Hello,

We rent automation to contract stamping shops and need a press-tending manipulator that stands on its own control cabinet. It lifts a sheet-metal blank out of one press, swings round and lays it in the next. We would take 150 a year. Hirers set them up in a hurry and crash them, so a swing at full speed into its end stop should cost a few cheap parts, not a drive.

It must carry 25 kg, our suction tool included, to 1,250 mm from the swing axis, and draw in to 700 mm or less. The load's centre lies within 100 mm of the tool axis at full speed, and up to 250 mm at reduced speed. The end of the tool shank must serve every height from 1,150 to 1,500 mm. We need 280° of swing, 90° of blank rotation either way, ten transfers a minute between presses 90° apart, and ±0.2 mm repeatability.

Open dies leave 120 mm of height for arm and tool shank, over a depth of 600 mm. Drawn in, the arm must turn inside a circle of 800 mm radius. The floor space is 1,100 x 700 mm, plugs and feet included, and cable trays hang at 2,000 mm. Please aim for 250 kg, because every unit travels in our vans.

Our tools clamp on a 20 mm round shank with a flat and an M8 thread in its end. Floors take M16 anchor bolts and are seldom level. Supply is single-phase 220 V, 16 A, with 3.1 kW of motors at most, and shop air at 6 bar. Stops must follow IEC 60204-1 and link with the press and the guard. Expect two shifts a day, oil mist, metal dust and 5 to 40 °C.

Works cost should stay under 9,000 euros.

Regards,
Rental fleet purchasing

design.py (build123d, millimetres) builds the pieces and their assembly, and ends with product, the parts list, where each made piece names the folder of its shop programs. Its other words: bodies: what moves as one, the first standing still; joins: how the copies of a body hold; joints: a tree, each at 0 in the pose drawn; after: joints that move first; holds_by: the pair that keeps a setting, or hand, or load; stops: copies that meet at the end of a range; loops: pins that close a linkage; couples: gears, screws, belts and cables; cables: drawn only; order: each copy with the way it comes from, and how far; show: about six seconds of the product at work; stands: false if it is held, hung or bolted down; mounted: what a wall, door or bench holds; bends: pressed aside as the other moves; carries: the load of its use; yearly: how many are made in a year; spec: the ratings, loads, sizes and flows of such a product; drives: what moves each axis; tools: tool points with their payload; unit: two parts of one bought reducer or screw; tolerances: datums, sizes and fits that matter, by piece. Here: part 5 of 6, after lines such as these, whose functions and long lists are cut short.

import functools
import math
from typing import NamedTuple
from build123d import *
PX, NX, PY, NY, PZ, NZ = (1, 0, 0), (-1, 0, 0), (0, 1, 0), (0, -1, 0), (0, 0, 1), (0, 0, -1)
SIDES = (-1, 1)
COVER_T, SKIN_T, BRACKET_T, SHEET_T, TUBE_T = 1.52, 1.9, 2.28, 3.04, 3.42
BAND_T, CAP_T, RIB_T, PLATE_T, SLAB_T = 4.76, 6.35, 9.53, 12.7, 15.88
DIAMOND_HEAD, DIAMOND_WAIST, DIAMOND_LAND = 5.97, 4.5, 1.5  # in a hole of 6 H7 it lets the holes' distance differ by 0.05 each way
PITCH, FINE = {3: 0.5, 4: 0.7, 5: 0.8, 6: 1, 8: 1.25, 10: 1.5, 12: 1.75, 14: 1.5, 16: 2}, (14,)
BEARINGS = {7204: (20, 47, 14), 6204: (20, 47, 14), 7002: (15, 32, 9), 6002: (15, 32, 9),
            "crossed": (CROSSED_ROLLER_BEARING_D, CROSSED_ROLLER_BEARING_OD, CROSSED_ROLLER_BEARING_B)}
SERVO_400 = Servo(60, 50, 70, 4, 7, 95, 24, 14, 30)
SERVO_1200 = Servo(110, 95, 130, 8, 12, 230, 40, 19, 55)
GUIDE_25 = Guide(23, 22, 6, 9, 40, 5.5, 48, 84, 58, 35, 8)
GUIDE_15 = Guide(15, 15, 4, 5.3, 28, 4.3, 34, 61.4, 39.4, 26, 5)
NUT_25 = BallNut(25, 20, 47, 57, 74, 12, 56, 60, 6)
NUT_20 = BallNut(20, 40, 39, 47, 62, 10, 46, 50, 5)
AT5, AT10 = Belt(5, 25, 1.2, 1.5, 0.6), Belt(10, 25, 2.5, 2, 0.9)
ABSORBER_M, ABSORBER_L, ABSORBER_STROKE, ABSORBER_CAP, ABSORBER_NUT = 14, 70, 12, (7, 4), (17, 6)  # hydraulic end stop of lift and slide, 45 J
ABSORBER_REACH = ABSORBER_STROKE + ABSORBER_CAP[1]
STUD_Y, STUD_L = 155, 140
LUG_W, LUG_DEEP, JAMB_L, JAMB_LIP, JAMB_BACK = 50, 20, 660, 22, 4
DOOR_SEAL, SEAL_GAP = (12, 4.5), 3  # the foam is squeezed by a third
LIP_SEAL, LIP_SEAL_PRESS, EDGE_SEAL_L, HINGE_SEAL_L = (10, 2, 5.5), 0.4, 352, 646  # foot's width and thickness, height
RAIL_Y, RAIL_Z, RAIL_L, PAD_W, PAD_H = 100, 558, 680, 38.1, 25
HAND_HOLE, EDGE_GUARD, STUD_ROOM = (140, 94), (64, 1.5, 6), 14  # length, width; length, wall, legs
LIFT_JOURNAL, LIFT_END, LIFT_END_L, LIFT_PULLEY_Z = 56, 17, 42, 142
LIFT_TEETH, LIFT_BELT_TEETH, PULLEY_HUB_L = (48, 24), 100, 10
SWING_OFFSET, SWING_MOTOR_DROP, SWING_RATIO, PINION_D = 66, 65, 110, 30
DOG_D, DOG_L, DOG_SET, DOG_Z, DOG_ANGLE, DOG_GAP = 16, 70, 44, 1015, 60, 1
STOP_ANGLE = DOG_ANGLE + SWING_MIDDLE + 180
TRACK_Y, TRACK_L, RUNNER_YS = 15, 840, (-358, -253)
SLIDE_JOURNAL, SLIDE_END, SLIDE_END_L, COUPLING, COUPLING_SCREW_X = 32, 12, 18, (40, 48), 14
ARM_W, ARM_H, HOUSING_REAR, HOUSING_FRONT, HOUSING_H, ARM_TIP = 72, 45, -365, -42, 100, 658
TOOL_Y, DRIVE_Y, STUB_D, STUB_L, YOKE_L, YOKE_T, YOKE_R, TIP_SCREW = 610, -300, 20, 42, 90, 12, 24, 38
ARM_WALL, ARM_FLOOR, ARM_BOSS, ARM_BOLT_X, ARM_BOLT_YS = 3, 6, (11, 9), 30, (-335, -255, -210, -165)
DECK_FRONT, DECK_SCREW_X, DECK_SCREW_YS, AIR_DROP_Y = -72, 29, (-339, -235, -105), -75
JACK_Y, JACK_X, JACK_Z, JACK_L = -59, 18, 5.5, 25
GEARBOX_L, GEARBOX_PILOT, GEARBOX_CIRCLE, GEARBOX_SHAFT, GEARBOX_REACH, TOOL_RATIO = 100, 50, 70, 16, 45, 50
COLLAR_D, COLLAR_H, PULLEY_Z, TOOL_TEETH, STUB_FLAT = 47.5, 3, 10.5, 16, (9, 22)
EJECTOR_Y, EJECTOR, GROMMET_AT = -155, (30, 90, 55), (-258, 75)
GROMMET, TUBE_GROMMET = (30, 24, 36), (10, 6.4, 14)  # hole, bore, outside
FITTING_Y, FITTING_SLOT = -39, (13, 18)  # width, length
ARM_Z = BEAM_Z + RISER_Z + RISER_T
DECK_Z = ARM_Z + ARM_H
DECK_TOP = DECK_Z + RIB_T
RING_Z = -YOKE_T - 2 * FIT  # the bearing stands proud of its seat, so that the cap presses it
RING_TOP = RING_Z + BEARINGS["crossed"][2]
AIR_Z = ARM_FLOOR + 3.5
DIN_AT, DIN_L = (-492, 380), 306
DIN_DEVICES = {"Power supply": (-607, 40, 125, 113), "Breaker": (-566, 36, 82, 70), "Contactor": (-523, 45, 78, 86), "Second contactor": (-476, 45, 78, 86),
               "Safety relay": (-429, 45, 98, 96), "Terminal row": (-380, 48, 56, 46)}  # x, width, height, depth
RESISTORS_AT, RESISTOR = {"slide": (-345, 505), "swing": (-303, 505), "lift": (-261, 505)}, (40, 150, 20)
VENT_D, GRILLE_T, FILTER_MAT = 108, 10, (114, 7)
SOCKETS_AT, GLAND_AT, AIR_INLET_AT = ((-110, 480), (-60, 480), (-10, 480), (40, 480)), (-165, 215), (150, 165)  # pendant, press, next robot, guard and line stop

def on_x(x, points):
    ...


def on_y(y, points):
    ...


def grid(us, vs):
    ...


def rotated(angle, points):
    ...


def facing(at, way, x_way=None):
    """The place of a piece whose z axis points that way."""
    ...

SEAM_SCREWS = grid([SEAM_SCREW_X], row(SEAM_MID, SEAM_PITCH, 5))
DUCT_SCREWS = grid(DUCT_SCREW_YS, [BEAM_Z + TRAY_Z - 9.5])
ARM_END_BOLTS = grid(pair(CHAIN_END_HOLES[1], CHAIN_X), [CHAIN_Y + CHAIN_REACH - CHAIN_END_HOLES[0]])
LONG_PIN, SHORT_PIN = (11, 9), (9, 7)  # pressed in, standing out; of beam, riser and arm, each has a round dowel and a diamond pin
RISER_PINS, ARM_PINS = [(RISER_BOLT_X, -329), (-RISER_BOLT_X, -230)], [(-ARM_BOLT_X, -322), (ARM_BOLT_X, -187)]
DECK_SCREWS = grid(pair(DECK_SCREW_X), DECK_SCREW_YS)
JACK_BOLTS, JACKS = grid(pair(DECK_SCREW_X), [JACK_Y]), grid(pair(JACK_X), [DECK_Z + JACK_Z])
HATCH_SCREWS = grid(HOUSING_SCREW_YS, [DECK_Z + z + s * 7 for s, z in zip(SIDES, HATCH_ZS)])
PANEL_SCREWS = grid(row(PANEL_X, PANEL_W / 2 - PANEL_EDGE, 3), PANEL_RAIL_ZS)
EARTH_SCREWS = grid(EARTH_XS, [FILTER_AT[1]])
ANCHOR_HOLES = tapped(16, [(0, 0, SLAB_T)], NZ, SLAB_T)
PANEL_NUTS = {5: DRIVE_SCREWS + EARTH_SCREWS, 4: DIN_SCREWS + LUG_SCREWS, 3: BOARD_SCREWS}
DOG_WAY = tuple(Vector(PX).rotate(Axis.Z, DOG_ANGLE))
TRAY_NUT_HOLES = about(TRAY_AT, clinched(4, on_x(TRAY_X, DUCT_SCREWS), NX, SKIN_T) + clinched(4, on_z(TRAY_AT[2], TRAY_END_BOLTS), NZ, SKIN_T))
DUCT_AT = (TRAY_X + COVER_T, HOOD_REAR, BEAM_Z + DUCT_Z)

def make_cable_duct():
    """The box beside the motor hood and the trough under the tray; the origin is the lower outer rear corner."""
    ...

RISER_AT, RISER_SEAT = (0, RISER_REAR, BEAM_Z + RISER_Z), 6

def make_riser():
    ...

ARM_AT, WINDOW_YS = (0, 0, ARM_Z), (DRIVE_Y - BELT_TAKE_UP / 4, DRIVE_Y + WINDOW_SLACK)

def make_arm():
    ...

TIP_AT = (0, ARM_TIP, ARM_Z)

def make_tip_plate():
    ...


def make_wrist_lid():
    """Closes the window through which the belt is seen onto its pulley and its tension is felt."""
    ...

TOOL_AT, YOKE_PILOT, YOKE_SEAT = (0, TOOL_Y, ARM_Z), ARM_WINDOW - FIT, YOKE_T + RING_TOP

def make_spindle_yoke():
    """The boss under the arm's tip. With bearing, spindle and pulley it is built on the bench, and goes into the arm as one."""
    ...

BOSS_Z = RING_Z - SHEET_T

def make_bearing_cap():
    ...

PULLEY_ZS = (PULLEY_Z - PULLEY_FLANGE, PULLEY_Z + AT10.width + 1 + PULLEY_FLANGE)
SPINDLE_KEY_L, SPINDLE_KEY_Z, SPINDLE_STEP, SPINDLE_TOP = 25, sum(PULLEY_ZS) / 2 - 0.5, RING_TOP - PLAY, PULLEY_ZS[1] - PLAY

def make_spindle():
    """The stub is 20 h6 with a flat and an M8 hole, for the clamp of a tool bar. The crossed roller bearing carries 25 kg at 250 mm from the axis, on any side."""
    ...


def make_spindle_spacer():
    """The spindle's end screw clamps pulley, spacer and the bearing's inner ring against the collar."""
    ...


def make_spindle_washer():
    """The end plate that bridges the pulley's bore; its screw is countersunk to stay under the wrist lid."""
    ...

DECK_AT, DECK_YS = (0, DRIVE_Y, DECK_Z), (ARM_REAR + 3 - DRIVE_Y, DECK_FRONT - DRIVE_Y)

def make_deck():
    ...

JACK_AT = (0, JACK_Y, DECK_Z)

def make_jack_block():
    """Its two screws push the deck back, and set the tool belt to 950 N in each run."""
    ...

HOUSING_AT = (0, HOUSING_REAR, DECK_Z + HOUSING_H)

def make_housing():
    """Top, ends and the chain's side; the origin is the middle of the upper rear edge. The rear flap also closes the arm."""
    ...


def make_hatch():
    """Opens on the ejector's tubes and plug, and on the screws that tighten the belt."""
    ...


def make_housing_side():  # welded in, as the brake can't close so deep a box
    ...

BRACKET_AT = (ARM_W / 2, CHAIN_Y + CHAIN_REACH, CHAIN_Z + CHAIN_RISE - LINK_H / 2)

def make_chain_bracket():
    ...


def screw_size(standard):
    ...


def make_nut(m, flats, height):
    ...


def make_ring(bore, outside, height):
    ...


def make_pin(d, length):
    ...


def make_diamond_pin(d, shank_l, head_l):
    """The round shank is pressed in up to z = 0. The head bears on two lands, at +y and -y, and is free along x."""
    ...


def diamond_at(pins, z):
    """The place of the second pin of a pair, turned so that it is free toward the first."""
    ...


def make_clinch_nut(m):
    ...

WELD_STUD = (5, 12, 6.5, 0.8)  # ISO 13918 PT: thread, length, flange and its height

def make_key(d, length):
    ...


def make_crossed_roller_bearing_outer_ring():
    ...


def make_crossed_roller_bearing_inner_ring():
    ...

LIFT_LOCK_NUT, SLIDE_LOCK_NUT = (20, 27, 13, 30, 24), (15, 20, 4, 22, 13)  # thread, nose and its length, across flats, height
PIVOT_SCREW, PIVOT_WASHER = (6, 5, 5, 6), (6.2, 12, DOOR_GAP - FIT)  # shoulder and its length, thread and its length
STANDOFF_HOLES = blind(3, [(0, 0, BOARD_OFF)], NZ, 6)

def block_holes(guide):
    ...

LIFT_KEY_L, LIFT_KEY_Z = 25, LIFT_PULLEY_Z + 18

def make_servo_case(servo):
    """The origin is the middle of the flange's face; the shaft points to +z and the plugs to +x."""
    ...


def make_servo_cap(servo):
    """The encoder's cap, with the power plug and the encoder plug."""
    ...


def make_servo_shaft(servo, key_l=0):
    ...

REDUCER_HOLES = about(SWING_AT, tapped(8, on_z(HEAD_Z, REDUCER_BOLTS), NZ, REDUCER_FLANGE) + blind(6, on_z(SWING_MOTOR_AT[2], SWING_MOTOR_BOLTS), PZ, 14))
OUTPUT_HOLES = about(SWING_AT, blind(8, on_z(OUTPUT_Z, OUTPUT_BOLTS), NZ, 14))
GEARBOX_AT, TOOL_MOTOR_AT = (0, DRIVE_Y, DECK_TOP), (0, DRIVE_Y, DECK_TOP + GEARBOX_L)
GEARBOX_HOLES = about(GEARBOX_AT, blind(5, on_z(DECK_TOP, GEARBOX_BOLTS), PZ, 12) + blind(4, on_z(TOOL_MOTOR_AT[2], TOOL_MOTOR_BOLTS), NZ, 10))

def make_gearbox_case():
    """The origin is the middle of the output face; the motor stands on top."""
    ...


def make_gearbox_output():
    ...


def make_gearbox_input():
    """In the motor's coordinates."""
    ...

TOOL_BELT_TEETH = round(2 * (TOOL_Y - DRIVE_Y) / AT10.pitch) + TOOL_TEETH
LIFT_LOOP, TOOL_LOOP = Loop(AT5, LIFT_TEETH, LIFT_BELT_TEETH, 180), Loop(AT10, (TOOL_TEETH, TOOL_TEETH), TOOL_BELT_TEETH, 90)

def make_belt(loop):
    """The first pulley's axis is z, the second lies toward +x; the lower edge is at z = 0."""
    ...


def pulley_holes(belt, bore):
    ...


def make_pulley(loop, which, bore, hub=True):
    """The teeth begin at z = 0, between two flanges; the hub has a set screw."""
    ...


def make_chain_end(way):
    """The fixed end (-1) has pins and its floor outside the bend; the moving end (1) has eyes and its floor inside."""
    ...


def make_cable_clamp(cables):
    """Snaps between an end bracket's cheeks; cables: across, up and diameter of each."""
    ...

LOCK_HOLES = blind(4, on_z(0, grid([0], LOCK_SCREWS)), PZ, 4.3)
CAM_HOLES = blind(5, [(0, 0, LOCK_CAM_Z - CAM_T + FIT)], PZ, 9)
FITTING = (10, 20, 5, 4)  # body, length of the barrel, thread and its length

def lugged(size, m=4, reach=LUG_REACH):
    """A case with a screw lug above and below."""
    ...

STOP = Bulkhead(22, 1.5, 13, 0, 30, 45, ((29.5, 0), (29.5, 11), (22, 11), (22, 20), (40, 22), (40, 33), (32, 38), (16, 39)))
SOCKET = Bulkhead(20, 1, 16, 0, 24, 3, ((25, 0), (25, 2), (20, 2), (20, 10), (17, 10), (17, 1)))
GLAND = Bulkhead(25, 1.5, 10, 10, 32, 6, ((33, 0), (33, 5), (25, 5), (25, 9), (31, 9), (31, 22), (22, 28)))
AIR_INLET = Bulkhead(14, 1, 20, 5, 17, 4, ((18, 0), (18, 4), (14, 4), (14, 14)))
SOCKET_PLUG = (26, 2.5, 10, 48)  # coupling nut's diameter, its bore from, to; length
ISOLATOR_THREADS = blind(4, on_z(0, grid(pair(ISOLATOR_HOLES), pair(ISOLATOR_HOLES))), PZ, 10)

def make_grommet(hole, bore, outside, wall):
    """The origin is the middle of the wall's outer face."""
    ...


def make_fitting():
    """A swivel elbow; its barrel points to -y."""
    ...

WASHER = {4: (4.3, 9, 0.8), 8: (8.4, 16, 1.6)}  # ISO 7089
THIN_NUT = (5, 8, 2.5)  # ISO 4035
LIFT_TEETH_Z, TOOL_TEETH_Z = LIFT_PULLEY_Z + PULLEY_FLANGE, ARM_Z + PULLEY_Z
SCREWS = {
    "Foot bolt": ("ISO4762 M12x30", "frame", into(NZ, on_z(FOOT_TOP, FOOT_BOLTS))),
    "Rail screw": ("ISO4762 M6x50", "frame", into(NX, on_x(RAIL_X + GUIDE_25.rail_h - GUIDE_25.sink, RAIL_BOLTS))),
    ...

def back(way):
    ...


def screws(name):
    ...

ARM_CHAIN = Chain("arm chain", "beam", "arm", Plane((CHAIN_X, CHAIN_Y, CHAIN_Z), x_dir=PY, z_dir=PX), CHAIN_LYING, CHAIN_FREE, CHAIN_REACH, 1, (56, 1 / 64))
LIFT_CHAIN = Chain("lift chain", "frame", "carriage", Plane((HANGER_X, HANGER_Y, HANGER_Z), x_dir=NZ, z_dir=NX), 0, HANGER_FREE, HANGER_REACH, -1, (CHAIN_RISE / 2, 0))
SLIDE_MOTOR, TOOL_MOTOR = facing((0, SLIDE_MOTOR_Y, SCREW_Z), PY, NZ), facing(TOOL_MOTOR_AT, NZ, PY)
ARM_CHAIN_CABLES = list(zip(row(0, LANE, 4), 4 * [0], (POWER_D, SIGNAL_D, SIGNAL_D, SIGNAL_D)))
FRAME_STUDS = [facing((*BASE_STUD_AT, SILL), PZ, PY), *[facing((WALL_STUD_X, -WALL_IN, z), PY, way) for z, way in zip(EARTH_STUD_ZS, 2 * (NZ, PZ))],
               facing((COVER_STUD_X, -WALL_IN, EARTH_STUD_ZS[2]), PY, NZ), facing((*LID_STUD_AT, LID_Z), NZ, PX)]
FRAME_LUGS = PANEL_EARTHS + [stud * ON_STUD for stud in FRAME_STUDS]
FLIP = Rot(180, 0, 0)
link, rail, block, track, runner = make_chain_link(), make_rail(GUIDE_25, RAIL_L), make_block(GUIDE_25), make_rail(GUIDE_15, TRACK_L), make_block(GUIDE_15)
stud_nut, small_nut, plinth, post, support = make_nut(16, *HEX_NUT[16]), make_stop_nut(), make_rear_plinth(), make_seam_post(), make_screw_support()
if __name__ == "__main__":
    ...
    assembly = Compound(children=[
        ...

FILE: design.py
        Pos(DUCT_AT) * make_cable_duct(),  # Cable duct-1
        Pos(RISER_AT) * make_riser(),  # Riser-1
        Pos(*RISER_PINS[0], RISER_AT[2] - LONG_PIN[0]) * make_pin(6, sum(LONG_PIN)),  # Riser dowel-1
        diamond_at(RISER_PINS, RISER_AT[2]) * make_diamond_pin(6, *LONG_PIN),  # Riser diamond pin-1
        Pos(*ARM_PINS[0], ARM_Z - SHORT_PIN[0]) * make_pin(6, sum(SHORT_PIN)),  # Arm dowel-1
        diamond_at(ARM_PINS, ARM_Z) * make_diamond_pin(6, *SHORT_PIN),  # Arm diamond pin-1
        Pos(ARM_AT) * make_arm(),  # Arm-1
        Pos(TOOL_AT) * make_spindle_yoke(),  # Spindle yoke-1
        Pos(0, TOOL_Y + FITTING_Y, ARM_Z) * make_fitting(),  # Vacuum fitting-1
        Pos(0, TOOL_Y, ARM_Z + RING_Z) * make_crossed_roller_bearing_outer_ring(),  # Spindle bearing outer-1
        Pos(0, TOOL_Y, ARM_Z + RING_Z) * make_crossed_roller_bearing_inner_ring(),  # Spindle bearing inner-1
        Pos(0, TOOL_Y, ARM_Z + RING_TOP) * make_spindle_spacer(),  # Spindle spacer-1
        Pos(TOOL_AT) * make_spindle(),  # Spindle-1
        Pos(TOOL_AT) * Pos(0, 0, SPINDLE_KEY_Z) * make_key(STUB_D, SPINDLE_KEY_L),  # Spindle key-1
        Pos(0, TOOL_Y, TOOL_TEETH_Z) * make_pulley(TOOL_LOOP, 1, STUB_D, False),  # Spindle pulley-1
        Pos(0, TOOL_Y, ARM_Z + PULLEY_ZS[1]) * make_spindle_washer(),  # Spindle washer-1
        Pos(0, TOOL_Y, ARM_Z + BOSS_Z) * make_bearing_cap(),  # Bearing cap-1
        Pos(0, TOOL_Y, DECK_Z) * make_wrist_lid(),  # Wrist lid-1
        Pos(TIP_AT) * make_tip_plate(),  # Tip plate-1
        Pos(0, DRIVE_Y, TOOL_TEETH_Z + 0.5) * Rot(0, 0, TOOL_LOOP.heading) * make_belt(TOOL_LOOP),  # Tool belt-1
        Pos(0, DRIVE_Y, TOOL_TEETH_Z) * make_pulley(TOOL_LOOP, 0, GEARBOX_SHAFT),  # Drive pulley-1
        Pos(DECK_AT) * make_deck(),  # Deck-1
        *[Pos(x, y, DECK_TOP) * make_ring(*WASHER[4]) for x, y in DECK_SCREWS],  # Deck washer
        Pos(JACK_AT) * make_jack_block(),  # Jack block-1
        *[facing(at, PY) * make_nut(*THIN_NUT) for at in on_y(JACK_Y + PLATE_T / 2, JACKS)],  # Deck jack nut
        Pos(GEARBOX_AT) * make_gearbox_case(),  # Gearbox case-1
        facing(GEARBOX_AT, NZ, PX) * make_gearbox_output(),  # Gearbox output-1
        TOOL_MOTOR * make_gearbox_input(),  # Gearbox input-1
        TOOL_MOTOR * make_servo_case(SERVO_400),  # Tool motor-1
        TOOL_MOTOR * make_servo_cap(SERVO_400),  # Tool encoder-1
        TOOL_MOTOR * make_servo_shaft(SERVO_400, 20),  # Tool motor shaft-1
        Pos(0, EJECTOR_Y, DECK_TOP) * lugged(EJECTOR),  # Vacuum ejector-1
        Pos(HOUSING_AT) * make_housing(),  # Housing-1
        Pos(HOUSING_AT) * make_housing_side(),  # Housing side-1
        *[facing(at, PX) * make_clinch_nut(4) for at in on_x(COVER_T - ARM_W / 2, HATCH_SCREWS)],  # Hatch nut
        Pos(HOUSING_AT) * make_hatch(),  # Hatch-1
        facing((ARM_W / 2, GROMMET_AT[0], ARM_Z + GROMMET_AT[1]), PX) * make_grommet(*GROMMET, COVER_T),  # Grommet-1
        Pos(0, AIR_DROP_Y, DECK_Z) * make_grommet(*TUBE_GROMMET, ARM_FLOOR),  # Tube grommet-1
        Pos(BRACKET_AT) * make_chain_bracket(),  # Chain bracket-1
        Location(ARM_CHAIN.planes()[0]) * make_chain_end(-1),  # Arm chain fixed end-1
        *[Location(plane) * link for plane in ARM_CHAIN.planes()[:-1]],  # Arm chain link
        Location(ARM_CHAIN.planes()[-1]) * make_chain_end(1),  # Arm chain moving end-1
        *[Pos(x, y, BRACKET_AT[2] - TUBE_T) * FLIP * small_nut for x, y in ARM_END_BOLTS],  # Bracket end nut
        ARM_CHAIN.clamps()[0] * make_cable_clamp(ARM_CHAIN_CABLES),  # Tray cable clamp-1
        ARM_CHAIN.clamps()[1] * make_cable_clamp(ARM_CHAIN_CABLES),  # Arm cable clamp-1
        *screws("Foot bolt"),  # Foot bolt
        *screws("Rail screw"),  # Rail screw
        *screws("Support bolt"),  # Support bolt
        *screws("Support cap screw"),  # Support cap screw
        *screws("Post bolt"),  # Post bolt
        *screws("Lift motor bolt"),  # Lift motor bolt
        *screws("Lift jack screw"),  # Lift jack screw
        *screws("Hanger bolt"),  # Hanger bolt
        *screws("Hanger end screw"),  # Hanger end screw
        *screws("Wall screw"),  # Wall screw
        *screws("Seam screw"),  # Seam screw
        *screws("Lid screw"),  # Lid screw
        *screws("Panel screw"),  # Panel screw
        *screws("Drive screw"),  # Drive screw
        *screws("Earth screw"),  # Earth screw
        *screws("Lug screw"),  # Lug screw
        *screws("Regulator screw"),  # Regulator screw
        *screws("Board screw"),  # Board screw
        *screws("Fan screw"),  # Fan screw
        *screws("Outlet screw"),  # Outlet screw
        *screws("Isolator screw"),  # Isolator screw
        *screws("Lock screw"),  # Lock screw
        *screws("Cam screw"),  # Cam screw
        *screws("Screw pulley set screw"),  # Screw pulley set screw
        *screws("Motor pulley set screw"),  # Motor pulley set screw
        *screws("Block screw"),  # Block screw
        *screws("Nut bracket bolt"),  # Nut bracket bolt
        *screws("Lift nut screw"),  # Lift nut screw
        *screws("Gusset end screw"),  # Gusset end screw
        *screws("Column bolt"),  # Column bolt
        *screws("Head bolt"),  # Head bolt
        *screws("Reducer bolt"),  # Reducer bolt
        *screws("Swing motor screw"),  # Swing motor screw
        *screws("Swing stop bolt"),  # Swing stop bolt
        *screws("Hub bolt"),  # Hub bolt
        *screws("Beam bolt"),  # Beam bolt
        *screws("Track screw"),  # Track screw
        *screws("End block screw"),  # End block screw
        *screws("Mount screw"),  # Mount screw
        *screws("Slide motor screw"),  # Slide motor screw
        *screws("Strip screw"),  # Strip screw
        *screws("Hood screw"),  # Hood screw
        *screws("Tray screw"),  # Tray screw
        *screws("Duct screw"),  # Duct screw
        *screws("Tray end screw"),  # Tray end screw
        *screws("Runner screw"),  # Runner screw
        *screws("Slide nut screw"),  # Slide nut screw
        *screws("Riser bolt"),  # Riser bolt
        *screws("Arm screw"),  # Arm screw
        *screws("Yoke screw"),  # Yoke screw
        *screws("Wrist lid screw"),  # Wrist lid screw
        *screws("Bearing cap screw"),  # Bearing cap screw
        *screws("Tip screw"),  # Tip screw
        *screws("Deck screw"),  # Deck screw
        *screws("Jack block screw"),  # Jack block screw
        *screws("Deck jack screw"),  # Deck jack screw
        *screws("Gearbox screw"),  # Gearbox screw
        *screws("Tool motor screw"),  # Tool motor screw
        *screws("Ejector screw"),  # Ejector screw
        *screws("Housing screw"),  # Housing screw
        *screws("Hatch screw"),  # Hatch screw
        *screws("Bracket screw"),  # Bracket screw
        *screws("Bracket end screw"),  # Bracket end screw
        *screws("Drive pulley set screw"),  # Drive pulley set screw
        *screws("Spindle screw"),  # Spindle screw
    ])


# ================================================================ product
CREAM, ORANGE, BLACK, OLIVE = "#dcdfd0 paint", "#e0502d paint", "#141518 paint", "#3d3f33 paint"
STEEL, STRONG_STEEL, SHEET, ALLOY, PROFILE = "mild steel S235", "structural steel S355", "steel DC01", "aluminium 6061-T6", "aluminium 6063-T6"


def made(count, material, finish, **more):
    return count, {"material": material, "finish": finish, **more}


def standard_part(count, name, finish="zinc steel"):
    return count, {"bought": name, "finish": finish}


def bought(count, name, finish, grams, threads=(), material="steel", **more):
    return count, {"bought": name, "finish": finish, "material": material, "grams": grams, **({"threads": list(threads)} if threads else {}), **more}


def threads_in(bores):
    return [{"male": False, "d": b.tap, "pitch": PITCH[b.tap], "from": list(b.at), "to": list(Vector(b.at) + Vector(b.along) * b.thread)} for b in bores if b.tap]


def thread(male, d, pitch, z0, z1):
    return [{"male": male, "d": d, "pitch": pitch, "from": [0, 0, z0], "to": [0, 0, z1]}]


def neck_thread(unit):
    return thread(True, unit.thread, unit.pitch, -0.5, -unit.neck)


def nut_thread(unit):
    return thread(False, unit.thread, unit.pitch, 0, min(unit.nut_h, unit.neck - 1))


MOTOR_1200 = "AC servo motor 220 V 1.2 kW 3000 rpm, 110 mm flange, 24 V spring brake 8 N m, absolute encoder"
MOTOR_750, MOTOR_750_PLAIN = (f"AC servo motor 220 V 750 W 3000 rpm, 80 mm flange, 24 V spring brake 3.2 N m, absolute encoder, {shaft} shaft" for shaft in ("keyed", "plain"))
MOTOR_400 = "AC servo motor 220 V 400 W 3000 rpm, 60 mm flange, absolute encoder"
REDUCER = f"hollow cycloidal reducer 27C, {SWING_RATIO} to 1 with its input gear, 265 N m, main bearing 980 N m"
GEARBOX = f"planetary gearbox 60 mm, two stages, {TOOL_RATIO} to 1, 50 N m, output in taper roller bearings for 3000 N radial"
LIFT_SCREW, SLIDE_SCREW = (f"ball screw and nut {nut.screw} x {nut.lead}, C7, ends machined" for nut in (NUT_25, NUT_20))
LIFT_GUIDE, SLIDE_GUIDE = f"profile rail size 25, {RAIL_L} long, with two blocks", f"profile rail size 15, class H, {TRACK_L} long, with two blocks"
THRUST_20, THRUST_15 = "angular contact ball bearing 7204 B-2RS, sealed and greased for life", "angular contact ball bearing 7002 AC-2RS, sealed and greased for life"
CROSSED_ROLLER = "crossed roller bearing 40 x 65 x 10, split outer ring, sealed on both sides, 10.6 kN"
ABSORBER = f"hydraulic shock absorber M{ABSORBER_M} x {PITCH[ABSORBER_M]}, stroke {ABSORBER_STROKE}, 45 J as an emergency stop"
SERVO_DRIVE = "servo drive 220 V {}, with control supply, safe torque off, quick-stop input, dynamic brake, brake output and braking chopper"
PENDANT_UNIT, CONTACTOR = "teach pendant 24 V 10 W with stop button, enabling switch, mode key, reset button and holding magnet", "contactor 230 V 25 A with mirror contact, coil 24 V 5 W"
DRAG_CHAIN, CHAIN_ENDS = "drag chain 25 x 38 R55, pitch 46", "drag chain end bracket 25 x 38 with strain-relief clamp"
DOOR_LOCK, STOP_BUTTON = "keyed cabinet door lock with lever handle and cam", "latching mushroom stop button for a 22 mm hole, with screw-on block of two NC contacts, 24 V 3 A"
MAIN_SWITCH, PANEL_SOCKET = "rotary isolator switch 25 A, 2-pole, plate 64 x 64", "circular panel socket 20 mm, 19 pins, with nut"
CABLE_GLAND, BULKHEAD_UNION = "cable gland M25 x 1.5 with lock nut", "push-in bulkhead union for 6 mm tube, M14 x 1"
BRIGHT, BLACK_PLASTIC, GREY_PLASTIC, MOTOR_GREY = "bright steel", "black plastic", "light grey plastic", "#d9d8d0 paint"
STOP_NUT, CHAIN_END, CABLE_CLAMP = "ISO10511 M4", bought(1, CHAIN_ENDS, BLACK_PLASTIC, 26, material="PA6"), bought(1, CHAIN_ENDS, BLACK_PLASTIC, 5, material="PA6")


def absorbers(count):
    return bought(count, ABSORBER, "blackened steel", 65, thread(True, ABSORBER_M, PITCH[ABSORBER_M], -ABSORBER_REACH, -ABSORBER_REACH - ABSORBER_L))


def diamond_pin(size, grams):
    return bought(1, f"diamond locating pin, hardened and ground, shank 6 m6 x {size[0]}, head {DIAMOND_HEAD} x {size[1]}", BRIGHT, grams, material="hardened steel")


def lip_seals(count, length):
    return bought(count, f"self-adhesive EPDM lip seal {LIP_SEAL[0]} x {LIP_SEAL[2]}, {length} long", "black rubber", round(0.03 * length), material="rubber EPDM")


def earthing(prefix, studs, lugs):
    return {f"{prefix} stud": bought(studs, "weld stud M5 x 12, ISO 13918 PT, steel 4.8, copper plated", "copper", 2, thread(True, 5, 0.8, WELD_STUD[3], WELD_STUD[1])),
            f"{prefix} lug": bought(lugs, "bare ring terminal 4 mm2, M5", "tin", 1.5, material="copper, tinned"),
            f"{prefix} lock washer": bought(lugs, "spring lock washer M5, DIN 127 B, 5.1 x 9.2 x 1.2", "zinc steel", 0.4, material="spring steel"),
            f"{prefix} nut": standard_part(studs, "ISO4032 M5")}


# Each body with its pieces and their numbers.
PIECES = {
    "frame": {
        "Base plate": made(1, STEEL, BLACK), "Crossbar": made(2, STEEL, BLACK), "Front plinth": made(1, STEEL, BLACK), "Rear plinth": made(2, STEEL, BLACK),
        "Anchor plate": made(4, STEEL, OLIVE, threads=threads_in(ANCHOR_HOLES)), "Leg stud": standard_part(4, f"ROD M16x{STUD_L}"), "Stud nut": standard_part(12, "ISO4032 M16"),
        "Mast foot": made(1, STEEL, BLACK), "Mast plate": made(1, STEEL, BLACK), "Mast rib": made(2, STEEL, BLACK), "Foot dowel": standard_part(2, "ISO2338 8x26", BRIGHT),
        "Rail pad": made(2, STEEL, "blackened steel"), "Rail pin": standard_part(2, "ISO2338 4x12", BRIGHT), "Lift rail": bought(2, LIFT_GUIDE, BRIGHT, 2180),
        "Screw support": made(2, ALLOY, "aluminium"), "Support cap": made(2, STEEL, "blackened steel"),
        "Lift buffer": absorbers(4), "Lift buffer nut": bought(4, "thin lock nut M14 x 1.5, 17 across flats", "blackened steel", 4.5, thread(False, ABSORBER_M, PITCH[ABSORBER_M], 0, ABSORBER_NUT[1])),
        "Pad dowel": standard_part(4, "ISO2338 6x35", BRIGHT), "Lift jack nut": standard_part(2, "ISO4032 M6"),
        "Lift thrust bearing outer": bought(2, THRUST_20, BRIGHT, 75), "Lift top bearing outer": standard_part(1, "BEARING 6204", BRIGHT),
        "Lift belt": bought(1, f"timing belt AT5, 25 wide, {LIFT_BELT_TEETH} teeth", "black rubber", 42, material="rubber", flexible=True),
        "Motor post": made(4, ALLOY, "aluminium"), "Motor plate": made(1, ALLOY, "aluminium"), "Post washer": standard_part(4, "ISO7089 M8"),
        "Lift motor": bought(1, MOTOR_1200, MOTOR_GREY, 6750), "Lift encoder": bought(1, MOTOR_1200, BLACK_PLASTIC, 400, material="PA6"),
        "Chain hanger": made(1, STEEL, BLACK), "Lift chain fixed end": CHAIN_END, "Hanger cable clamp": CABLE_CLAMP,
        "Door wall": made(1, SHEET, CREAM), "Far wall": made(1, SHEET, CREAM), "Rear wall": made(1, SHEET, CREAM), "Seam post": made(2, SHEET, CREAM),
        "Jamb": made(1, SHEET, CREAM), "Panel rail": made(2, SHEET, CREAM), "Hinge lug": made(2, STEEL, CREAM), "Front cover": made(1, SHEET, CREAM),
        "Seam nut": standard_part(2 * len(SEAM_SCREWS), "CLINCH M4"),
        "Door seal": bought(1, f"self-adhesive EPDM foam strip {DOOR_SEAL[0]} x {DOOR_SEAL[1]}, {JAMB_L} long", "black rubber", 5, material="EPDM foam"),
        "Door edge seal": lip_seals(2, EDGE_SEAL_L), "Door hinge seal": lip_seals(1, HINGE_SEAL_L),
        "Pivot washer": bought(2, "nylon spacer washer 6.2 x 12 x 2.4", BLACK_PLASTIC, 0.2, material="PA6"),
        "Pivot screw": bought(2, "shoulder screw 6 x 5, M5", "blackened steel", 5, thread(True, 5, 0.8, 0, -PIVOT_SCREW[3])),
        "Lid plate": made(1, SHEET, BLACK), "Lid rim": made(1, STEEL, BLACK), "Lid end": made(1, STEEL, BLACK), "Front lip": made(1, STEEL, BLACK), "Rear lip": made(1, STEEL, BLACK),
        "Side lip": made(2, SHEET, BLACK),
        "Wiper stud": standard_part(6, "STUD M4x15", BLACK), "Wiper": made(1, "rubber NBR", "black rubber"), "Wiper ring": made(1, "galvanised steel DX51D", "zinc steel"),
        "Wiper nut": standard_part(6, STOP_NUT), "Panel": made(1, "galvanised steel DX51D", "zinc steel"),
        **{name: standard_part(len(PANEL_NUTS[m]), f"CLINCH M{m}") for name, m in (("Panel nut", 5), ("Lug nut", 4), ("Standoff nut", 3))},

        "Panel rail nut": standard_part(len(PANEL_SCREWS), "CLINCH M5"), **earthing("Earth", len(FRAME_STUDS), len(FRAME_LUGS)),
        "Lift drive": bought(1, SERVO_DRIVE.format("1.5 kW, 7.6 A, 23 A peak"), "dark grey plastic", 2100, material="ABS"),
        "Swing drive": bought(1, SERVO_DRIVE.format("750 W, 5.5 A, 17 A peak"), "dark grey plastic", 1400, material="ABS"),
        "Slide drive": bought(1, SERVO_DRIVE.format("750 W, 5.5 A, 17 A peak"), "dark grey plastic", 1400, material="ABS"),
        "Tool drive": bought(1, SERVO_DRIVE.format("400 W, 2.8 A, 10 A peak"), "dark grey plastic", 900, material="ABS"),
        "Controller": bought(1, "four-axis motion controller 24 V 10 W, 16 inputs, 16 outputs", "#2a4d8f paint", 600),
        "Power supply": bought(1, "DIN-rail power supply 230 V to 24 V 120 W, 5 A", "aluminium", 600, material="aluminium"),
        "Standoff": bought(4, "male-female hexagon standoff M3 x 10 + 6", "brass", 2, threads_in(STANDOFF_HOLES) + thread(True, 3, 0.5, 0, -6), "brass"),
        "Interface board": made(1, "FR4", "green plastic"), "DIN rail": bought(1, f"top-hat rail TH 35 x 7.5, {DIN_L} long", "zinc steel", 75),
        "Breaker": bought(1, "circuit breaker 230 V C16, 2-pole", GREY_PLASTIC, 220, material="PA6"),
        "Contactor": bought(1, CONTACTOR, "grey plastic", 480, material="PA6"), "Second contactor": bought(1, CONTACTOR, "grey plastic", 480, material="PA6"),
        "Safety relay": bought(1, "two-channel safety relay 24 V 5 W, with instant and delayed contacts, monitored reset and feedback loop", "yellow plastic", 320, material="PA6"),
        "Terminal row": bought(1, "eight rail terminals 2.5 mm2, 24 A", "grey plastic", 70, material="PA6"),
        "Mains filter": bought(1, "mains filter 250 V 20 A", "zinc steel", 380), "Braking resistor": bought(len(RESISTORS_AT), "braking resistor 40 ohm 200 W", "aluminium", 260, material="aluminium"),
        "Air regulator": bought(1, "air filter regulator G1/4 with gauge, drain and shut-off valve, 10 bar", "grey paint", 320, material="aluminium"), "Regulator nut": standard_part(2, STOP_NUT),
        "Fan": bought(1, "axial fan 120 x 120 x 25, 24 V 4 W, 135 m3/h", BLACK_PLASTIC, 170, material="PBT-GF30"), "Fan nut": standard_part(4, STOP_NUT),
        "Filter grille": bought(2, "filter holder for a 120 mm fan", GREY_PLASTIC, 55, material="ABS"), "Outlet nut": standard_part(4, STOP_NUT),
        "Filter mat": bought(2, f"filter mat G3, {FILTER_MAT[0]} x {FILTER_MAT[1]}", "white plastic", 3, material="polyester felt"),
        "Pendant": bought(1, PENDANT_UNIT, "dark grey plastic", 1100, material="ABS"), "Pendant magnet": bought(1, PENDANT_UNIT, "nickel", 125, material="neodymium magnet"),
        "Socket plug": bought(len(SOCKETS_AT), "circular cable plug 20 mm, 19 pins", "nickel", 45, thread(False, SOCKET.thread, SOCKET.pitch, *SOCKET_PLUG[1:3]), "brass"),
        "Stop button": bought(1, STOP_BUTTON, "red plastic", 28, neck_thread(STOP), "PA6"), "Stop contacts": bought(1, STOP_BUTTON, "grey plastic", 32, nut_thread(STOP), "PA6"),
        "Isolator": bought(1, MAIN_SWITCH, "grey plastic", 160, threads_in(ISOLATOR_THREADS), "PA6"), "Isolator knob": bought(1, MAIN_SWITCH, "red plastic", 35, material="PA6"),
        "Socket": bought(len(SOCKETS_AT), PANEL_SOCKET, "nickel", 28, neck_thread(SOCKET) + thread(True, SOCKET.thread, SOCKET.pitch, 2, SOCKET_PLUG[2]), "brass"),
        "Socket nut": bought(len(SOCKETS_AT), PANEL_SOCKET, "nickel", 4, nut_thread(SOCKET), "brass"),
        "Mains gland": bought(1, CABLE_GLAND, BLACK_PLASTIC, 18, neck_thread(GLAND), "PA6"), "Gland nut": bought(1, CABLE_GLAND, BLACK_PLASTIC, 3, nut_thread(GLAND), "PA6"),
        "Air inlet": bought(1, BULKHEAD_UNION, "nickel", 30, neck_thread(AIR_INLET), "brass"), "Air inlet nut": bought(1, BULKHEAD_UNION, "nickel", 3, nut_thread(AIR_INLET), "brass"),
    },
    "door": {"Door": made(1, SHEET, CREAM), "Lock housing": bought(1, DOOR_LOCK, BLACK, 120, threads_in(LOCK_HOLES), "zinc"), **earthing("Door earth", 1, 1)},
    "latch": {"Lock handle": bought(1, DOOR_LOCK, BLACK, 80, threads_in(CAM_HOLES), "zinc"), "Lock cam": bought(1, DOOR_LOCK, "zinc steel", 29)},
    "lift screw": {
        "Lift screw": bought(1, LIFT_SCREW, BRIGHT, 2090, thread(True, 20, 1, 1 - 2 * BEARINGS[7204][2], -LIFT_JOURNAL)),
        "Lift thrust bearing inner": bought(2, THRUST_20, BRIGHT, 35), "Lift top bearing inner": standard_part(1, "BEARING 6204", BRIGHT),
        "Lift circlip": bought(1, "shaft circlip DIN 471 20 x 1.2", "blackened steel", 1.3, material="spring steel"),
        "Lift lock nut": bought(1, "self-locking bearing nut M20 x 1 with spacer nose", "blackened steel", 65, thread(False, 20, 1, 0, LIFT_LOCK_NUT[4])),
        "Lift key": bought(1, f"parallel key DIN6885 A 5 x 5 x {LIFT_KEY_L}", BRIGHT, 4.7),
        "Screw pulley": bought(1, f"timing pulley AT5, {LIFT_TEETH[0]} teeth, 25 mm belt, bore {LIFT_END}, keyway", "aluminium", 320, threads_in(pulley_holes(AT5, LIFT_END)), "aluminium"),
    },
    "lift rotor": {
        "Lift motor shaft": bought(1, MOTOR_1200, BRIGHT, 250),
        "Motor pulley": bought(1, f"timing pulley AT5, {LIFT_TEETH[1]} teeth, 25 mm belt, bore 19, keyway", "aluminium", 70, threads_in(pulley_holes(AT5, SERVO_1200.shaft)), "aluminium"),
    },
    "carriage": {
        "Lift block": bought(4, LIFT_GUIDE, BRIGHT, 510, threads_in(block_holes(GUIDE_25))), "Lift nut": bought(1, LIFT_SCREW, BRIGHT, 640), "Nut bracket": made(1, ALLOY, "aluminium"),
        "Carriage plate": made(1, STEEL, BLACK), "Shelf": made(1, STEEL, BLACK), "Gusset": made(2, STEEL, BLACK),
        "Edge guard": bought(1, f"self-adhesive rubber edge guard for 12 mm plate, {EDGE_GUARD[0]} long", "black rubber", 3, material="rubber"),
        "Lift chain moving end": CHAIN_END, "Carriage cable clamp": CABLE_CLAMP,
        "Chain end washer": standard_part(2, "ISO7089 M4"),  # these keep the last link off the gusset
        "Column tube": made(1, STEEL, BLACK), "Column ring": made(2, STEEL, BLACK), "Column dowel": standard_part(4, "ISO2338 8x20", BRIGHT), "Column head": made(1, ALLOY, BLACK),
        "Reducer case": bought(1, REDUCER, "blackened steel", 4700, threads_in(REDUCER_HOLES)),
        "Swing motor": bought(1, MOTOR_750, MOTOR_GREY, 2600), "Swing encoder": bought(1, MOTOR_750, BLACK_PLASTIC, 180, material="PA6"),
        "Swing stop block": made(1, "alloy steel 42CrMo4", "blackened steel"), "Swing buffer": made(1, PROFILE, "aluminium"), "Swing buffer cap": made(2, "alloy steel 42CrMo4", "blackened steel"),
    },
    "swing rotor": {"Swing motor shaft": bought(1, MOTOR_750, BRIGHT, 170), "Reducer input gear": bought(1, REDUCER, BRIGHT, 105)},
    "beam": {
        "Reducer output": bought(1, REDUCER, BRIGHT, 4900, threads_in(OUTPUT_HOLES)), "Swing hub": made(1, ALLOY, BLACK),
        "Beam dowel": standard_part(1, "ISO2338 6x20", BRIGHT), "Beam diamond pin": diamond_pin(LONG_PIN, 3.6),
        "Cord grip": made(1, "rubber NBR", "black rubber"), "Bore liner": made(1, "PA12", BLACK_PLASTIC),
        "Swing dog": bought(1, f"hardened dowel pin ISO 8734 {DOG_D} x {DOG_L}", BRIGHT, 109, material="hardened steel"),
        "Beam": made(1, PROFILE, "aluminium"), "Slide rail": bought(2, SLIDE_GUIDE, BRIGHT, 1220), "Rear block": made(1, ALLOY, "aluminium"), "Front block": made(1, ALLOY, "aluminium"),
        "Slide buffer": absorbers(2), "Cross pin": standard_part(2, "ISO2338 8x20", BRIGHT),
        "Slide thrust bearing outer": bought(2, THRUST_15, BRIGHT, 21), "Slide front bearing outer": standard_part(1, "BEARING 6002", BRIGHT),
        "Motor mount": made(1, ALLOY, "aluminium"), "Slide motor": bought(1, MOTOR_750_PLAIN, MOTOR_GREY, 2600), "Slide encoder": bought(1, MOTOR_750_PLAIN, BLACK_PLASTIC, 180, material="PA6"),
        "Cover strip": made(1, ALLOY, "aluminium"), "Motor hood": made(1, SHEET, ORANGE), "Chain tray": made(1, SHEET, ORANGE), "Cable duct": made(1, SHEET, ORANGE),
        "Bearing shim": bought(1, "set of shim rings 26 x 31.8, 0.1 to 0.5 thick", BRIGHT, 1, material="spring steel"),
        "Tray nut": standard_part(len(TRAY_NUT_HOLES), "CLINCH M4"), "Arm chain fixed end": CHAIN_END, "Tray cable clamp": CABLE_CLAMP,
    },
    "slide screw": {
        "Slide screw": bought(1, SLIDE_SCREW, BRIGHT, 2150, thread(True, 15, 1, 1 - 2 * BEARINGS[7002][2], -SLIDE_JOURNAL)),
        "Slide thrust bearing inner": bought(2, THRUST_15, BRIGHT, 10), "Slide front bearing inner": standard_part(1, "BEARING 6002", BRIGHT),
        "Slide circlip": bought(1, "shaft circlip DIN 471 15 x 1", "blackened steel", 0.7, material="spring steel"),
        "Slide lock nut": bought(1, "self-locking bearing nut M15 x 1 with spacer nose", "blackened steel", 21, thread(False, 15, 1, 0, SLIDE_LOCK_NUT[4])),
        "Coupling": bought(1, "bellows coupling 40 x 48 with clamp hubs, bores 12 and 19, 15 N m", "aluminium", 110, material="aluminium"),
        "Slide motor shaft": bought(1, MOTOR_750_PLAIN, BRIGHT, 170),
    },
    "arm": {
        "Slide block": bought(4, SLIDE_GUIDE, BRIGHT, 180, threads_in(block_holes(GUIDE_15))), "Slider": made(1, ALLOY, "aluminium"), "Slide nut": bought(1, SLIDE_SCREW, BRIGHT, 380),
        "Slider buffer": absorbers(2), "Strike pin": standard_part(2, "ISO2338 6x20", BRIGHT),
        "Riser dowel": standard_part(1, "ISO2338 6x20", BRIGHT), "Riser diamond pin": diamond_pin(LONG_PIN, 3.6),
        "Arm dowel": standard_part(1, "ISO2338 6x16", BRIGHT), "Arm diamond pin": diamond_pin(SHORT_PIN, 2.9),
        "Riser": made(1, ALLOY, BLACK), "Arm": made(1, PROFILE, ORANGE), "Spindle yoke": made(1, ALLOY, ORANGE),
        "Vacuum fitting": bought(1, "push-in swivel elbow M5, 6 mm tube", "nickel", 8, thread(True, 5, 0.8, 0, -FITTING[3]), "brass"),
        "Spindle bearing outer": bought(1, CROSSED_ROLLER, BRIGHT, 92.7, material="bearing steel"),
        "Bearing cap": made(1, SHEET, ORANGE), "Tip plate": made(1, SHEET, ORANGE), "Wrist lid": made(1, SHEET, ORANGE),
        "Tool belt": bought(1, f"timing belt AT10, {AT10.width} wide, {TOOL_BELT_TEETH} teeth", "black rubber", 300, material="rubber", flexible=True),
        "Jack block": made(1, STEEL, "blackened steel"), "Deck jack nut": standard_part(2, "ISO4035 M5"),
        "Deck": made(1, ALLOY, "aluminium"), "Deck washer": standard_part(6, "ISO7089 M4"), "Gearbox case": bought(1, GEARBOX, "aluminium", 1200, threads_in(GEARBOX_HOLES)),
        "Tool motor": bought(1, MOTOR_400, MOTOR_GREY, 1160), "Tool encoder": bought(1, MOTOR_400, BLACK_PLASTIC, 110, material="PA6"),
        "Vacuum ejector": bought(1, "vacuum ejector with normally open supply valve, release valve, check valve and vacuum switch, 24 V 2 W", "grey plastic", 210, material="PBT-GF30"),
        "Housing": made(1, SHEET, ORANGE), "Housing side": made(1, SHEET, ORANGE), "Hatch": made(1, SHEET, ORANGE), "Hatch nut": standard_part(len(HATCH_SCREWS), "CLINCH M4"),
        "Grommet": bought(1, "rubber grommet, hole 30, bore 24", "black rubber", 3, material="rubber"), "Chain bracket": made(1, STRONG_STEEL, ORANGE),
        "Tube grommet": bought(1, "rubber grommet, hole 10, bore 6.4", "black rubber", 0.5, material="rubber"),
        "Arm chain moving end": CHAIN_END, "Arm cable clamp": CABLE_CLAMP, "Bracket end nut": standard_part(2, STOP_NUT),
    },
    "tool rotor": {"Tool motor shaft": bought(1, MOTOR_400, BRIGHT, 70), "Gearbox input": bought(1, GEARBOX, BRIGHT, 90)},
    "tool pulley": {
        "Gearbox output": bought(1, GEARBOX, BRIGHT, 200),
        "Drive pulley": bought(1, f"steel timing pulley AT10, {TOOL_TEETH} teeth, 25 mm belt, bore {GEARBOX_SHAFT}, keyway, flanges", BRIGHT, 380, threads_in(pulley_holes(AT10, GEARBOX_SHAFT))),
    },
    "spindle": {
        "Spindle": made(1, "steel C45", "blackened steel"), "Spindle key": bought(1, f"parallel key DIN6885 A 6 x 6 x {SPINDLE_KEY_L}", BRIGHT, 6.7),
        "Spindle pulley": bought(1, f"steel timing pulley AT10, {TOOL_TEETH} teeth, 25 mm belt, bore {STUB_D}, keyway, flanges, no hub", BRIGHT, 305),
        "Spindle bearing inner": bought(1, CROSSED_ROLLER, BRIGHT, 67.3, material="bearing steel"), "Spindle spacer": made(1, "steel C45", "blackened steel"),
        "Spindle washer": made(1, "steel C45", "blackened steel"),
    },
}
for screw_name, (screw_standard, screw_body, screw_seats) in SCREWS.items():
    PIECES[screw_body][screw_name] = standard_part(len(screw_seats), screw_standard, "blackened steel")
CHAINS = {"Lift chain link": LIFT_CHAIN, "Arm chain link": ARM_CHAIN}
ENTRIES = {name: entry for pieces in PIECES.values() for name, entry in pieces.items()}
ENTRIES |= {name: bought(chain.lying + chain.free, DRAG_CHAIN, BLACK_PLASTIC, 30, material="PA6") for name, chain in CHAINS.items()}


def copies(*names):
    """All copies of each piece named; a name with a number is one copy."""
    return [copy for name in names for copy in ([f"{name}-{k + 1}" for k in range(ENTRIES[name][0])] if name in ENTRIES else [name])]


def bodies():
    found = {body: copies(*pieces) for body, pieces in PIECES.items()}
    for name, chain in CHAINS.items():
        for k, copy in enumerate(copies(name)):
            found.setdefault(chain.body(k), []).append(copy)
    return found


def joined(how, first, *others):
    return [[a, b, how] for a in copies(first) for b in copies(*others)]


def put(way, travel, *names):
    return {"put": copies(*names), "from": list(way), "travel": travel}


def first(*names):
    return {"put": copies(*names)}


def aside(name, way, travel, *steps):
    return [{"group": name, "steps": list(steps)}, put(way, travel, "@" + name)]


def driven(*names, only=None):
    """One step for each way in of these screws."""
    steps = []
    for name in names:
        standard, _, seats = SCREWS[name]
        ways = {}
        for k, (_, way) in enumerate(seats):
            if only is None or k + 1 in only:
                ways.setdefault(tuple(way), []).append(f"{name}-{k + 1}")
        steps += [put(back(way), screw_size(standard)[2] + 5, *group) for way, group in ways.items()]
    return steps


def laid(name):
    """A chain comes linked and is laid in as one, with its crossbars open for the cables"""
    return [{"put": [copy], "in_place": "opened"} for copy in copies(name)]


def earthed(way, prefix, lug, stud):
    return [put(way, 15, f"{prefix} lug-{lug}"), put(way, 15, f"{prefix} lock washer-{lug}"), put(way, 15, f"{prefix} nut-{stud}")]


def base_order():
    return [
        first("Base plate"), put(NZ, 30, "Crossbar"), put(PX, 300, "Front plinth"), put(NY, 300, "Rear plinth-1"), put(PY, 300, "Rear plinth-2"),
        *[step for k in range(1, 5) for step in aside(f"leg {k}", NZ, 150, first(f"Anchor plate-{k}"), put(PZ, 20, f"Leg stud-{k}"), put(PZ, 140, f"Stud nut-{k}"), put(PZ, 60, f"Stud nut-{k + 4}"))],
        put(PZ, 30, *[f"Stud nut-{k}" for k in range(9, 13)]), put(PZ, 20, "Earth stud-1"), *earthed(PZ, "Earth", 4, 1),
    ]


def lift_order():
    return [
        *aside("mast", PZ, 40, first("Mast foot"), put(PZ, 30, "Mast plate"), put(NX, 30, "Mast rib")), put(PZ, 30, "Foot dowel"), *driven("Foot bolt"),
        put(PX, 20, "Pad dowel"), put(PX, 30, "Rail pad"), put(PX, 15, "Rail pin"), put(PX, 30, "Lift rail"), *driven("Rail screw"), put(PZ, 700, "Lift block-1", "Lift block-3"), put(PZ, 520, "Lift block-2", "Lift block-4"),
        *aside("lift screw", PX, 120, first("Lift screw", "Lift nut"), put(NZ, 180, "Nut bracket"), *driven("Lift nut screw"),
               *aside("lower support", NZ, 130, first("Screw support-1"), put(PZ, 35, "Lift thrust bearing outer-2", "Lift thrust bearing inner-2"),
                      put(PZ, 20, "Lift thrust bearing outer-1", "Lift thrust bearing inner-1"), put(PZ, 15, "Support cap-1"), *driven("Support cap screw", only=range(1, 5)),
                      put(PZ, 60, "Lift buffer-1", "Lift buffer-2"), put(PZ, 35, "Lift buffer nut-1", "Lift buffer nut-2")),
               put(NZ, 80, "Lift lock nut"), put(PX, 10, "Lift key"), put(NZ, 50, "Screw pulley"), *driven("Screw pulley set screw"),
               *aside("upper support", PZ, 60, first("Screw support-2"), put(NZ, 60, "Lift buffer-3", "Lift buffer-4"), put(NZ, 35, "Lift buffer nut-3", "Lift buffer nut-4")),
               put(PZ, 35, "Lift top bearing outer", "Lift top bearing inner"), put(PZ, 20, "Lift circlip"), put(PZ, 15, "Support cap-2"), *driven("Support cap screw", only=range(5, 9))),
        *driven("Support bolt"), put(PZ, 30, "Motor post"),
        *aside("lift motor", PZ, 800, first("Motor plate"), put(PZ, 70, "Lift motor", "Lift encoder", "Lift motor shaft"), *driven("Lift motor bolt"),
               put(NZ, 50, "Motor pulley"), *driven("Motor pulley set screw")),
        {"put": copies("Lift belt"), "in_place": "threaded"},  # slipped slack under both pulleys' free ends, then drawn taut by the motor plate
        *driven("Lift jack screw"), put(PX, 10, "Lift jack nut"), put(PZ, 10, "Post washer"), *driven("Post bolt"),  # the inner two take a long extension
        *aside("carriage", PX, 40, first("Carriage plate"), put(PZ, 20, "Shelf"), put(PX, 30, "Gusset"), put(NY, 15, "Edge guard"),
               put(NY, 20, "Chain end washer"), put(NY, 20, "Lift chain moving end"), *driven("Gusset end screw")),
        *driven("Block screw", "Nut bracket bolt"),  # then the lift nut's screws are tightened through the carriage's window, with the carriage down
        *aside("hanger", NX, 20, first("Chain hanger"), put(NY, 20, "Lift chain fixed end"), *driven("Hanger end screw")), *driven("Hanger bolt"), *laid("Lift chain link"),
        put(NY, 40, "Hanger cable clamp", "Carriage cable clamp"),
    ]


def column_order():
    return [
        *aside("column", PZ, 40, first("Column tube"), put(NZ, 20, "Column ring-1"), put(PZ, 20, "Column ring-2"), put(NZ, 20, "Column dowel-1", "Column dowel-2"), put(PZ, 20, "Column dowel-3", "Column dowel-4")),
        *driven("Column bolt"),
        *aside("swing drive", PZ, 220, first("Column head"), put(NZ, 40, "Reducer case", "Reducer output", "Reducer input gear"), *driven("Reducer bolt"),
               put(NZ, 50, "Swing motor", "Swing encoder", "Swing motor shaft"), *driven("Swing motor screw")),
        *driven("Head bolt"),
        *aside("swing buffer", PZ, 10, first("Swing buffer"), *[put((*way, 0), 10, cap) for way, cap in zip(rotated(STOP_ANGLE, grid([0], SIDES)), copies("Swing buffer cap"))]),
        put((*rotated(STOP_ANGLE, [(1, 0)])[0], 0), 45, "Swing stop block"), *driven("Swing stop bolt"),
    ]


WALL_STUDS = [f"Earth stud-{k}" for k in range(2, 6)]


def seam_nuts(k):
    return copies("Seam nut")[(k - 1) * len(SEAM_SCREWS):k * len(SEAM_SCREWS)]


def rail_nuts(k):
    return copies("Panel rail nut")[k - 1::2]


def cabinet_order():
    return [
        *aside("shell", NX, 620, first("Rear wall"), put(NY, 40, "Door wall"), put(PY, 40, "Far wall"), put(PY, 30, "Jamb", "Hinge lug", *WALL_STUDS),
               *[step for k, way in ((1, PY), (2, NY)) for step in aside(f"seam post {k}", way, 30, first(f"Seam post-{k}"), put(way, 8, *seam_nuts(k)))],
               *[step for k in (1, 2) for step in aside(f"panel rail {k}", NY, 30, first(f"Panel rail-{k}"), put(PY, 8, *rail_nuts(k)))],
               put(NY, 30, "Door seal"), put(PY, 10, "Door edge seal", "Door hinge seal"), *[step for k in range(2, 6) for step in earthed(PY, "Earth", k + 3, k)],
               put(PX, 30, "Fan", "Isolator"), put(NX, 30, "Air regulator", "Filter mat", "Stop button", "Isolator knob", "Socket", "Mains gland", "Air inlet"), put(NX, 30, "Filter grille"),
               *driven("Fan screw", "Outlet screw", "Isolator screw", "Regulator screw"),
               put(PX, 25, "Fan nut", "Outlet nut", "Regulator nut", "Stop contacts", "Socket nut", "Gland nut", "Air inlet nut"),
               *aside("door", NY, 60, first("Door"), put(PY, 20, "Door earth stud"), *earthed(PY, "Door earth", 1, 1), put(NY, 30, "Lock housing", "Lock handle"), *driven("Lock screw")),
               put(PY, 25, "Pivot washer"), *[{"put": [f"Pivot screw-{k}"], "path": [[0, 0, z], [0, 60, 0]]} for k, z in ((1, 15), (2, -15))], put(PY, 15, "Lock cam"), *driven("Cam screw")),
        *driven("Wall screw"),
        {"group": "panel", "steps": [
               first("Panel"), put(PY, 8, "Panel nut", "Lug nut", "Standoff nut"), *[put(NY, 10, *copies(name)[:len(EARTH_SCREWS)]) for name in ("Earth lug", "Earth lock washer")],
               put(NY, 20, "Lift drive", "Swing drive", "Slide drive", "Tool drive", "Controller", "Standoff", "DIN rail", "Mains filter", "Braking resistor"),
               put(NY, 20, "Interface board"), *driven("Drive screw", "Lug screw", "Board screw", "Earth screw"), put(NY, 20, *DIN_DEVICES)]},
        {"put": ["@panel"], "path": [[0, -10, 0], [0, 0, 760]]},
        *driven("Panel screw"), *aside("front cover", PX, 300, first("Front cover"), put(PY, 20, "Earth stud-6"), *earthed(PY, "Earth", 9, 6)), *driven("Seam screw"),
        *aside("lid", PZ, 150, first("Lid plate"), put(PZ, 40, "Lid rim"), put(NX, 20, "Lid end"), put(NZ, 50, "Front lip", "Rear lip", "Side lip"), put(PZ, 20, "Wiper stud"),
               put(NZ, 20, "Earth stud-7"), *earthed(NZ, "Earth", 10, 7), put(NZ, 50, "Wiper"), put(NZ, 50, "Wiper ring"), put(NZ, 15, "Wiper nut")),
        *driven("Lid screw"), put(NX, 20, "Socket plug"), put(NX, 20, "Pendant", "Pendant magnet"),
    ]


def beam_order():
    return [
        put(PZ, 80, "Bore liner"), *aside("hub", PZ, 40, first("Swing hub"), put(DOG_WAY, 50, "Swing dog")), *driven("Hub bolt"),
        put(PZ, 20, "Beam dowel", "Beam diamond pin"), put(PZ, 25, "Cord grip"), put(PZ, 20, "Beam"), *driven("Beam bolt"),
        put(PZ, 70, "Slide rail"), *driven("Track screw"), put(NY, 290, "Slide block-2", "Slide block-4"), put(NY, 180, "Slide block-1", "Slide block-3"),
        *aside("slider", PZ, 60, first("Slider"), put(PY, 80, "Slider buffer"), put(NY, 15, "Strike pin"), put(PZ, 15, "Riser dowel", "Riser diamond pin")),
        *driven("Runner screw"), put(NY, 960, "Slide screw", "Slide nut"), *driven("Slide nut screw"),
        *aside("rear block", NY, 80, first("Rear block"), put(NY, 50, "Slide buffer")), *driven("End block screw", only=range(1, 5)),
        put(NY, 60, "Slide thrust bearing outer-1", "Slide thrust bearing inner-1"), put(NY, 50, "Slide thrust bearing outer-2", "Slide thrust bearing inner-2"), put(NY, 40, "Slide lock nut"),
        put(PY, 30, "Slide front bearing outer", "Slide front bearing inner"), put(PY, 15, "Slide circlip"),
        put(PY, 40, "Front block"), put(NX, 25, "Cross pin-1"), put(PX, 25, "Cross pin-2"), *driven("End block screw", only=(5, 6)),
        put(NY, 45, "Bearing shim"), put(NY, 50, "Motor mount"), *driven("Mount screw"), put(NY, 60, "Coupling"), put(NY, 50, "Slide motor", "Slide encoder", "Slide motor shaft"), *driven("Slide motor screw"),
        put(PZ, 20, "Cover strip"), *driven("Strip screw"), put(PZ, 110, "Motor hood"), *driven("Hood screw"),
        *aside("tray", PX, 30, first("Chain tray"), put(NX, 8, *copies("Tray nut")[:len(DUCT_SCREWS)]), put(NZ, 8, *copies("Tray nut")[len(DUCT_SCREWS):])), *driven("Tray screw"),
        put(PZ, 20, "Arm chain fixed end"), *driven("Tray end screw"), put(PZ, 40, "Tray cable clamp"), put(PX, 80, "Cable duct"), *driven("Duct screw"),
    ]


def arm_order():
    return [
        *aside("arm", PZ, 30, first("Arm"), put(PZ, 15, "Tube grommet"), *aside("riser", NZ, 20, first("Riser"), put(PZ, 15, "Arm dowel", "Arm diamond pin")), *driven("Arm screw"),
               *aside("tool drive", PZ, 50, first("Deck"), put(PZ, 50, "Gearbox case", "Gearbox output", "Gearbox input"), *driven("Gearbox screw"), put(NZ, 40, "Drive pulley"),
                      *driven("Drive pulley set screw"), put(PZ, 15, "Vacuum ejector"), *driven("Ejector screw")),
               *aside("wrist", NZ, 50, first("Spindle yoke"), put(NZ, 15, "Spindle bearing outer", "Spindle bearing inner"), put(NZ, 10, "Bearing cap"), *driven("Bearing cap screw"),
                      put(NZ, 60, "Spindle"), put(PZ, 45, "Spindle spacer"), put(PX, 10, "Spindle key"), put(PZ, 35, "Spindle pulley"), put(PZ, 5, "Spindle washer"),
                      *driven("Spindle screw"), put(PZ, 10, "Vacuum fitting")),
               {"put": copies("Tool belt"), "in_place": "threaded"},  # it lies slack in the arm before either pulley goes into it, and the deck draws it taut
               *driven("Yoke screw"), put(PZ, 10, "Jack block"), *driven("Jack block screw", "Deck jack screw"), put(PY, 10, "Deck jack nut"),
               put(PZ, 10, "Deck washer"), *driven("Deck screw"), put(PZ, 10, "Wrist lid"), *driven("Wrist lid screw"), put(PY, 25, "Tip plate"), *driven("Tip screw"),
               put(PZ, 40, "Tool motor", "Tool encoder", "Tool motor shaft"), *driven("Tool motor screw"),
               *aside("housing", PZ, 260, first("Housing"), *aside("housing side", NX, 20, first("Housing side"), put(PX, 8, "Hatch nut"))), *driven("Housing screw")),
        *driven("Riser bolt"), put(PX, 15, "Grommet"),
        *aside("chain bracket", PX, 20, first("Chain bracket"), put(PZ, 20, "Arm chain moving end"), *driven("Bracket end screw"), put(NZ, 15, "Bracket end nut")),
        *driven("Bracket screw"), *laid("Arm chain link"), put(PZ, 40, "Arm cable clamp"), put(NX, 15, "Hatch"), *driven("Hatch screw"),
    ]


# One transfer, as lift, swing, slide, tool and seconds: into the die in front, down, up, out, round to the next press, in, down, up, and back.
CYCLE = [(0, 0, 0, 0, 0), (260, -90, 0, 0, 0.9), (260, -90, 630, 0, 0.6), (190, -90, 630, 0, 0.35), (330, -90, 630, 0, 0.45), (330, -90, 70, 0, 0.6),
         (330, -200, 70, 180, 1.4), (330, -200, 560, 180, 0.55), (200, -200, 560, 180, 0.45), (260, -200, 560, 180, 0.3), (260, -200, 0, 180, 0.6), (0, 0, 0, 0, 1.7)]


def show():
    steps = []
    for start, end in zip(CYCLE, CYCLE[1:]):
        count = max(1, math.ceil(max(abs(end[0] - start[0]), abs(end[2] - start[2])) / 70))
        for k in range(1, count + 1):
            lift, swing, slide, tool = (round(a + (b - a) * k / count, 1) for a, b in zip(start[:4], end))
            move = {"lift": lift, "swing": swing, "slide": slide, "tool": tool, **LIFT_CHAIN.pose(lift), **ARM_CHAIN.pose(slide)}
            steps.append({"move": move, "seconds": round(end[4] / count, 3), "steady": count > 1})
    return steps


def spins(name, on, at, axis):
    return {"name": name, "type": "hinge", "on": on, "moves": name, "at": list(at), "axis": axis}


PAYLOAD, TOOL_POINT = 25, [0, TOOL_Y, ARM_Z - STUB_L]
VACUUM_PORTS = [[0, TOOL_Y + FITTING_Y - FITTING[1] / 2, ARM_Z + AIR_Z], [0, TOOL_Y + FITTING_Y, ARM_Z - YOKE_T + 2]]

product = {
    "name": "Four-axis press-tending manipulator",
    "yearly": 150,
    "pieces": {name: entry if "bought" in entry else {"folder": name.lower().replace(" ", "_"), **entry} for name, (_, entry) in ENTRIES.items()},
    "bodies": bodies(),
    "joins": [
        # MAG welds
        *joined("weld", "Base plate", "Crossbar", "Front plinth", "Rear plinth"), *joined("weld", "Front plinth", "Rear plinth"), ["Rear plinth-1", "Rear plinth-2", "weld"],
        *joined("weld", "Mast foot", "Mast plate", "Mast rib"), *joined("weld", "Mast plate", "Mast rib"),
        *joined("weld", "Carriage plate", "Shelf", "Gusset"), *joined("weld", "Shelf", "Gusset"), *joined("weld", "Column tube", "Column ring"),
        *joined("weld", "Lid plate", "Lid rim", "Lid end", "Front lip", "Rear lip", "Side lip"), *joined("weld", "Lid rim", "Lid end"), *joined("weld", "Door wall", "Hinge lug"),
        *joined("weld", "Housing", "Housing side"),
        # spot welds
        *joined("weld", "Rear wall", "Door wall", "Far wall"), *joined("weld", "Door wall", "Seam post-1", "Jamb"), *joined("weld", "Far wall", "Seam post-2", "Panel rail"),
        # stud welds, masked for the powder coat
        *joined("weld", "Base plate", "Earth stud-1"), *joined("weld", "Door wall", *WALL_STUDS), *joined("weld", "Door", "Door earth stud"),
        *joined("weld", "Front cover", "Earth stud-6"), *joined("weld", "Lid plate", "Earth stud-7"),
        *joined("press", "Foot dowel", "Base plate"), *joined("press", "Rail pin", "Rail pad-2"), *joined("press", "Swing hub", "Beam dowel", "Beam diamond pin"), *joined("press", "Wiper stud", "Lid plate"),
        *joined("press", "Panel", "Panel nut", "Lug nut", "Standoff nut"), *joined("press", "Chain tray", "Tray nut"), *joined("press", "Housing side", "Hatch nut"),
        *joined("press", "Mast plate", "Pad dowel"), *joined("press", "Swing hub", "Swing dog"), *joined("press", "Front block", "Cross pin"),
        *joined("press", "Slider", "Strike pin", "Riser dowel", "Riser diamond pin"), *joined("press", "Riser", "Arm dowel", "Arm diamond pin"),
        *[join for k in (1, 2) for join in joined("press", f"Panel rail-{k}", *rail_nuts(k)) + joined("press", f"Seam post-{k}", *seam_nuts(k))],
        *joined("press", "Column ring-1", "Column dowel-1", "Column dowel-2"), *joined("press", "Column ring-2", "Column dowel-3", "Column dowel-4"),
        *joined("snap", "DIN rail", *DIN_DEVICES), *joined("snap", "Lift circlip", "Lift screw"), *joined("snap", "Slide circlip", "Slide screw"), *joined("snap", "Grommet", "Housing"),
        *joined("snap", "Tube grommet", "Arm"), *joined("glue", "Door seal", "Jamb"), *joined("glue", "Door wall", "Door edge seal", "Door hinge seal"),
        *joined("glue", "Edge guard", "Shelf"), *joined("glue", "Bore liner", "Reducer output"), *joined("magnet", "Pendant magnet", "Rear wall"),
        *joined("clamp", "Coupling", "Slide screw", "Slide motor shaft"),
        *joined("glue", "Slider", "Slider buffer"), *joined("glue", "Rear block", "Slide buffer"),  # thread locker
    ],
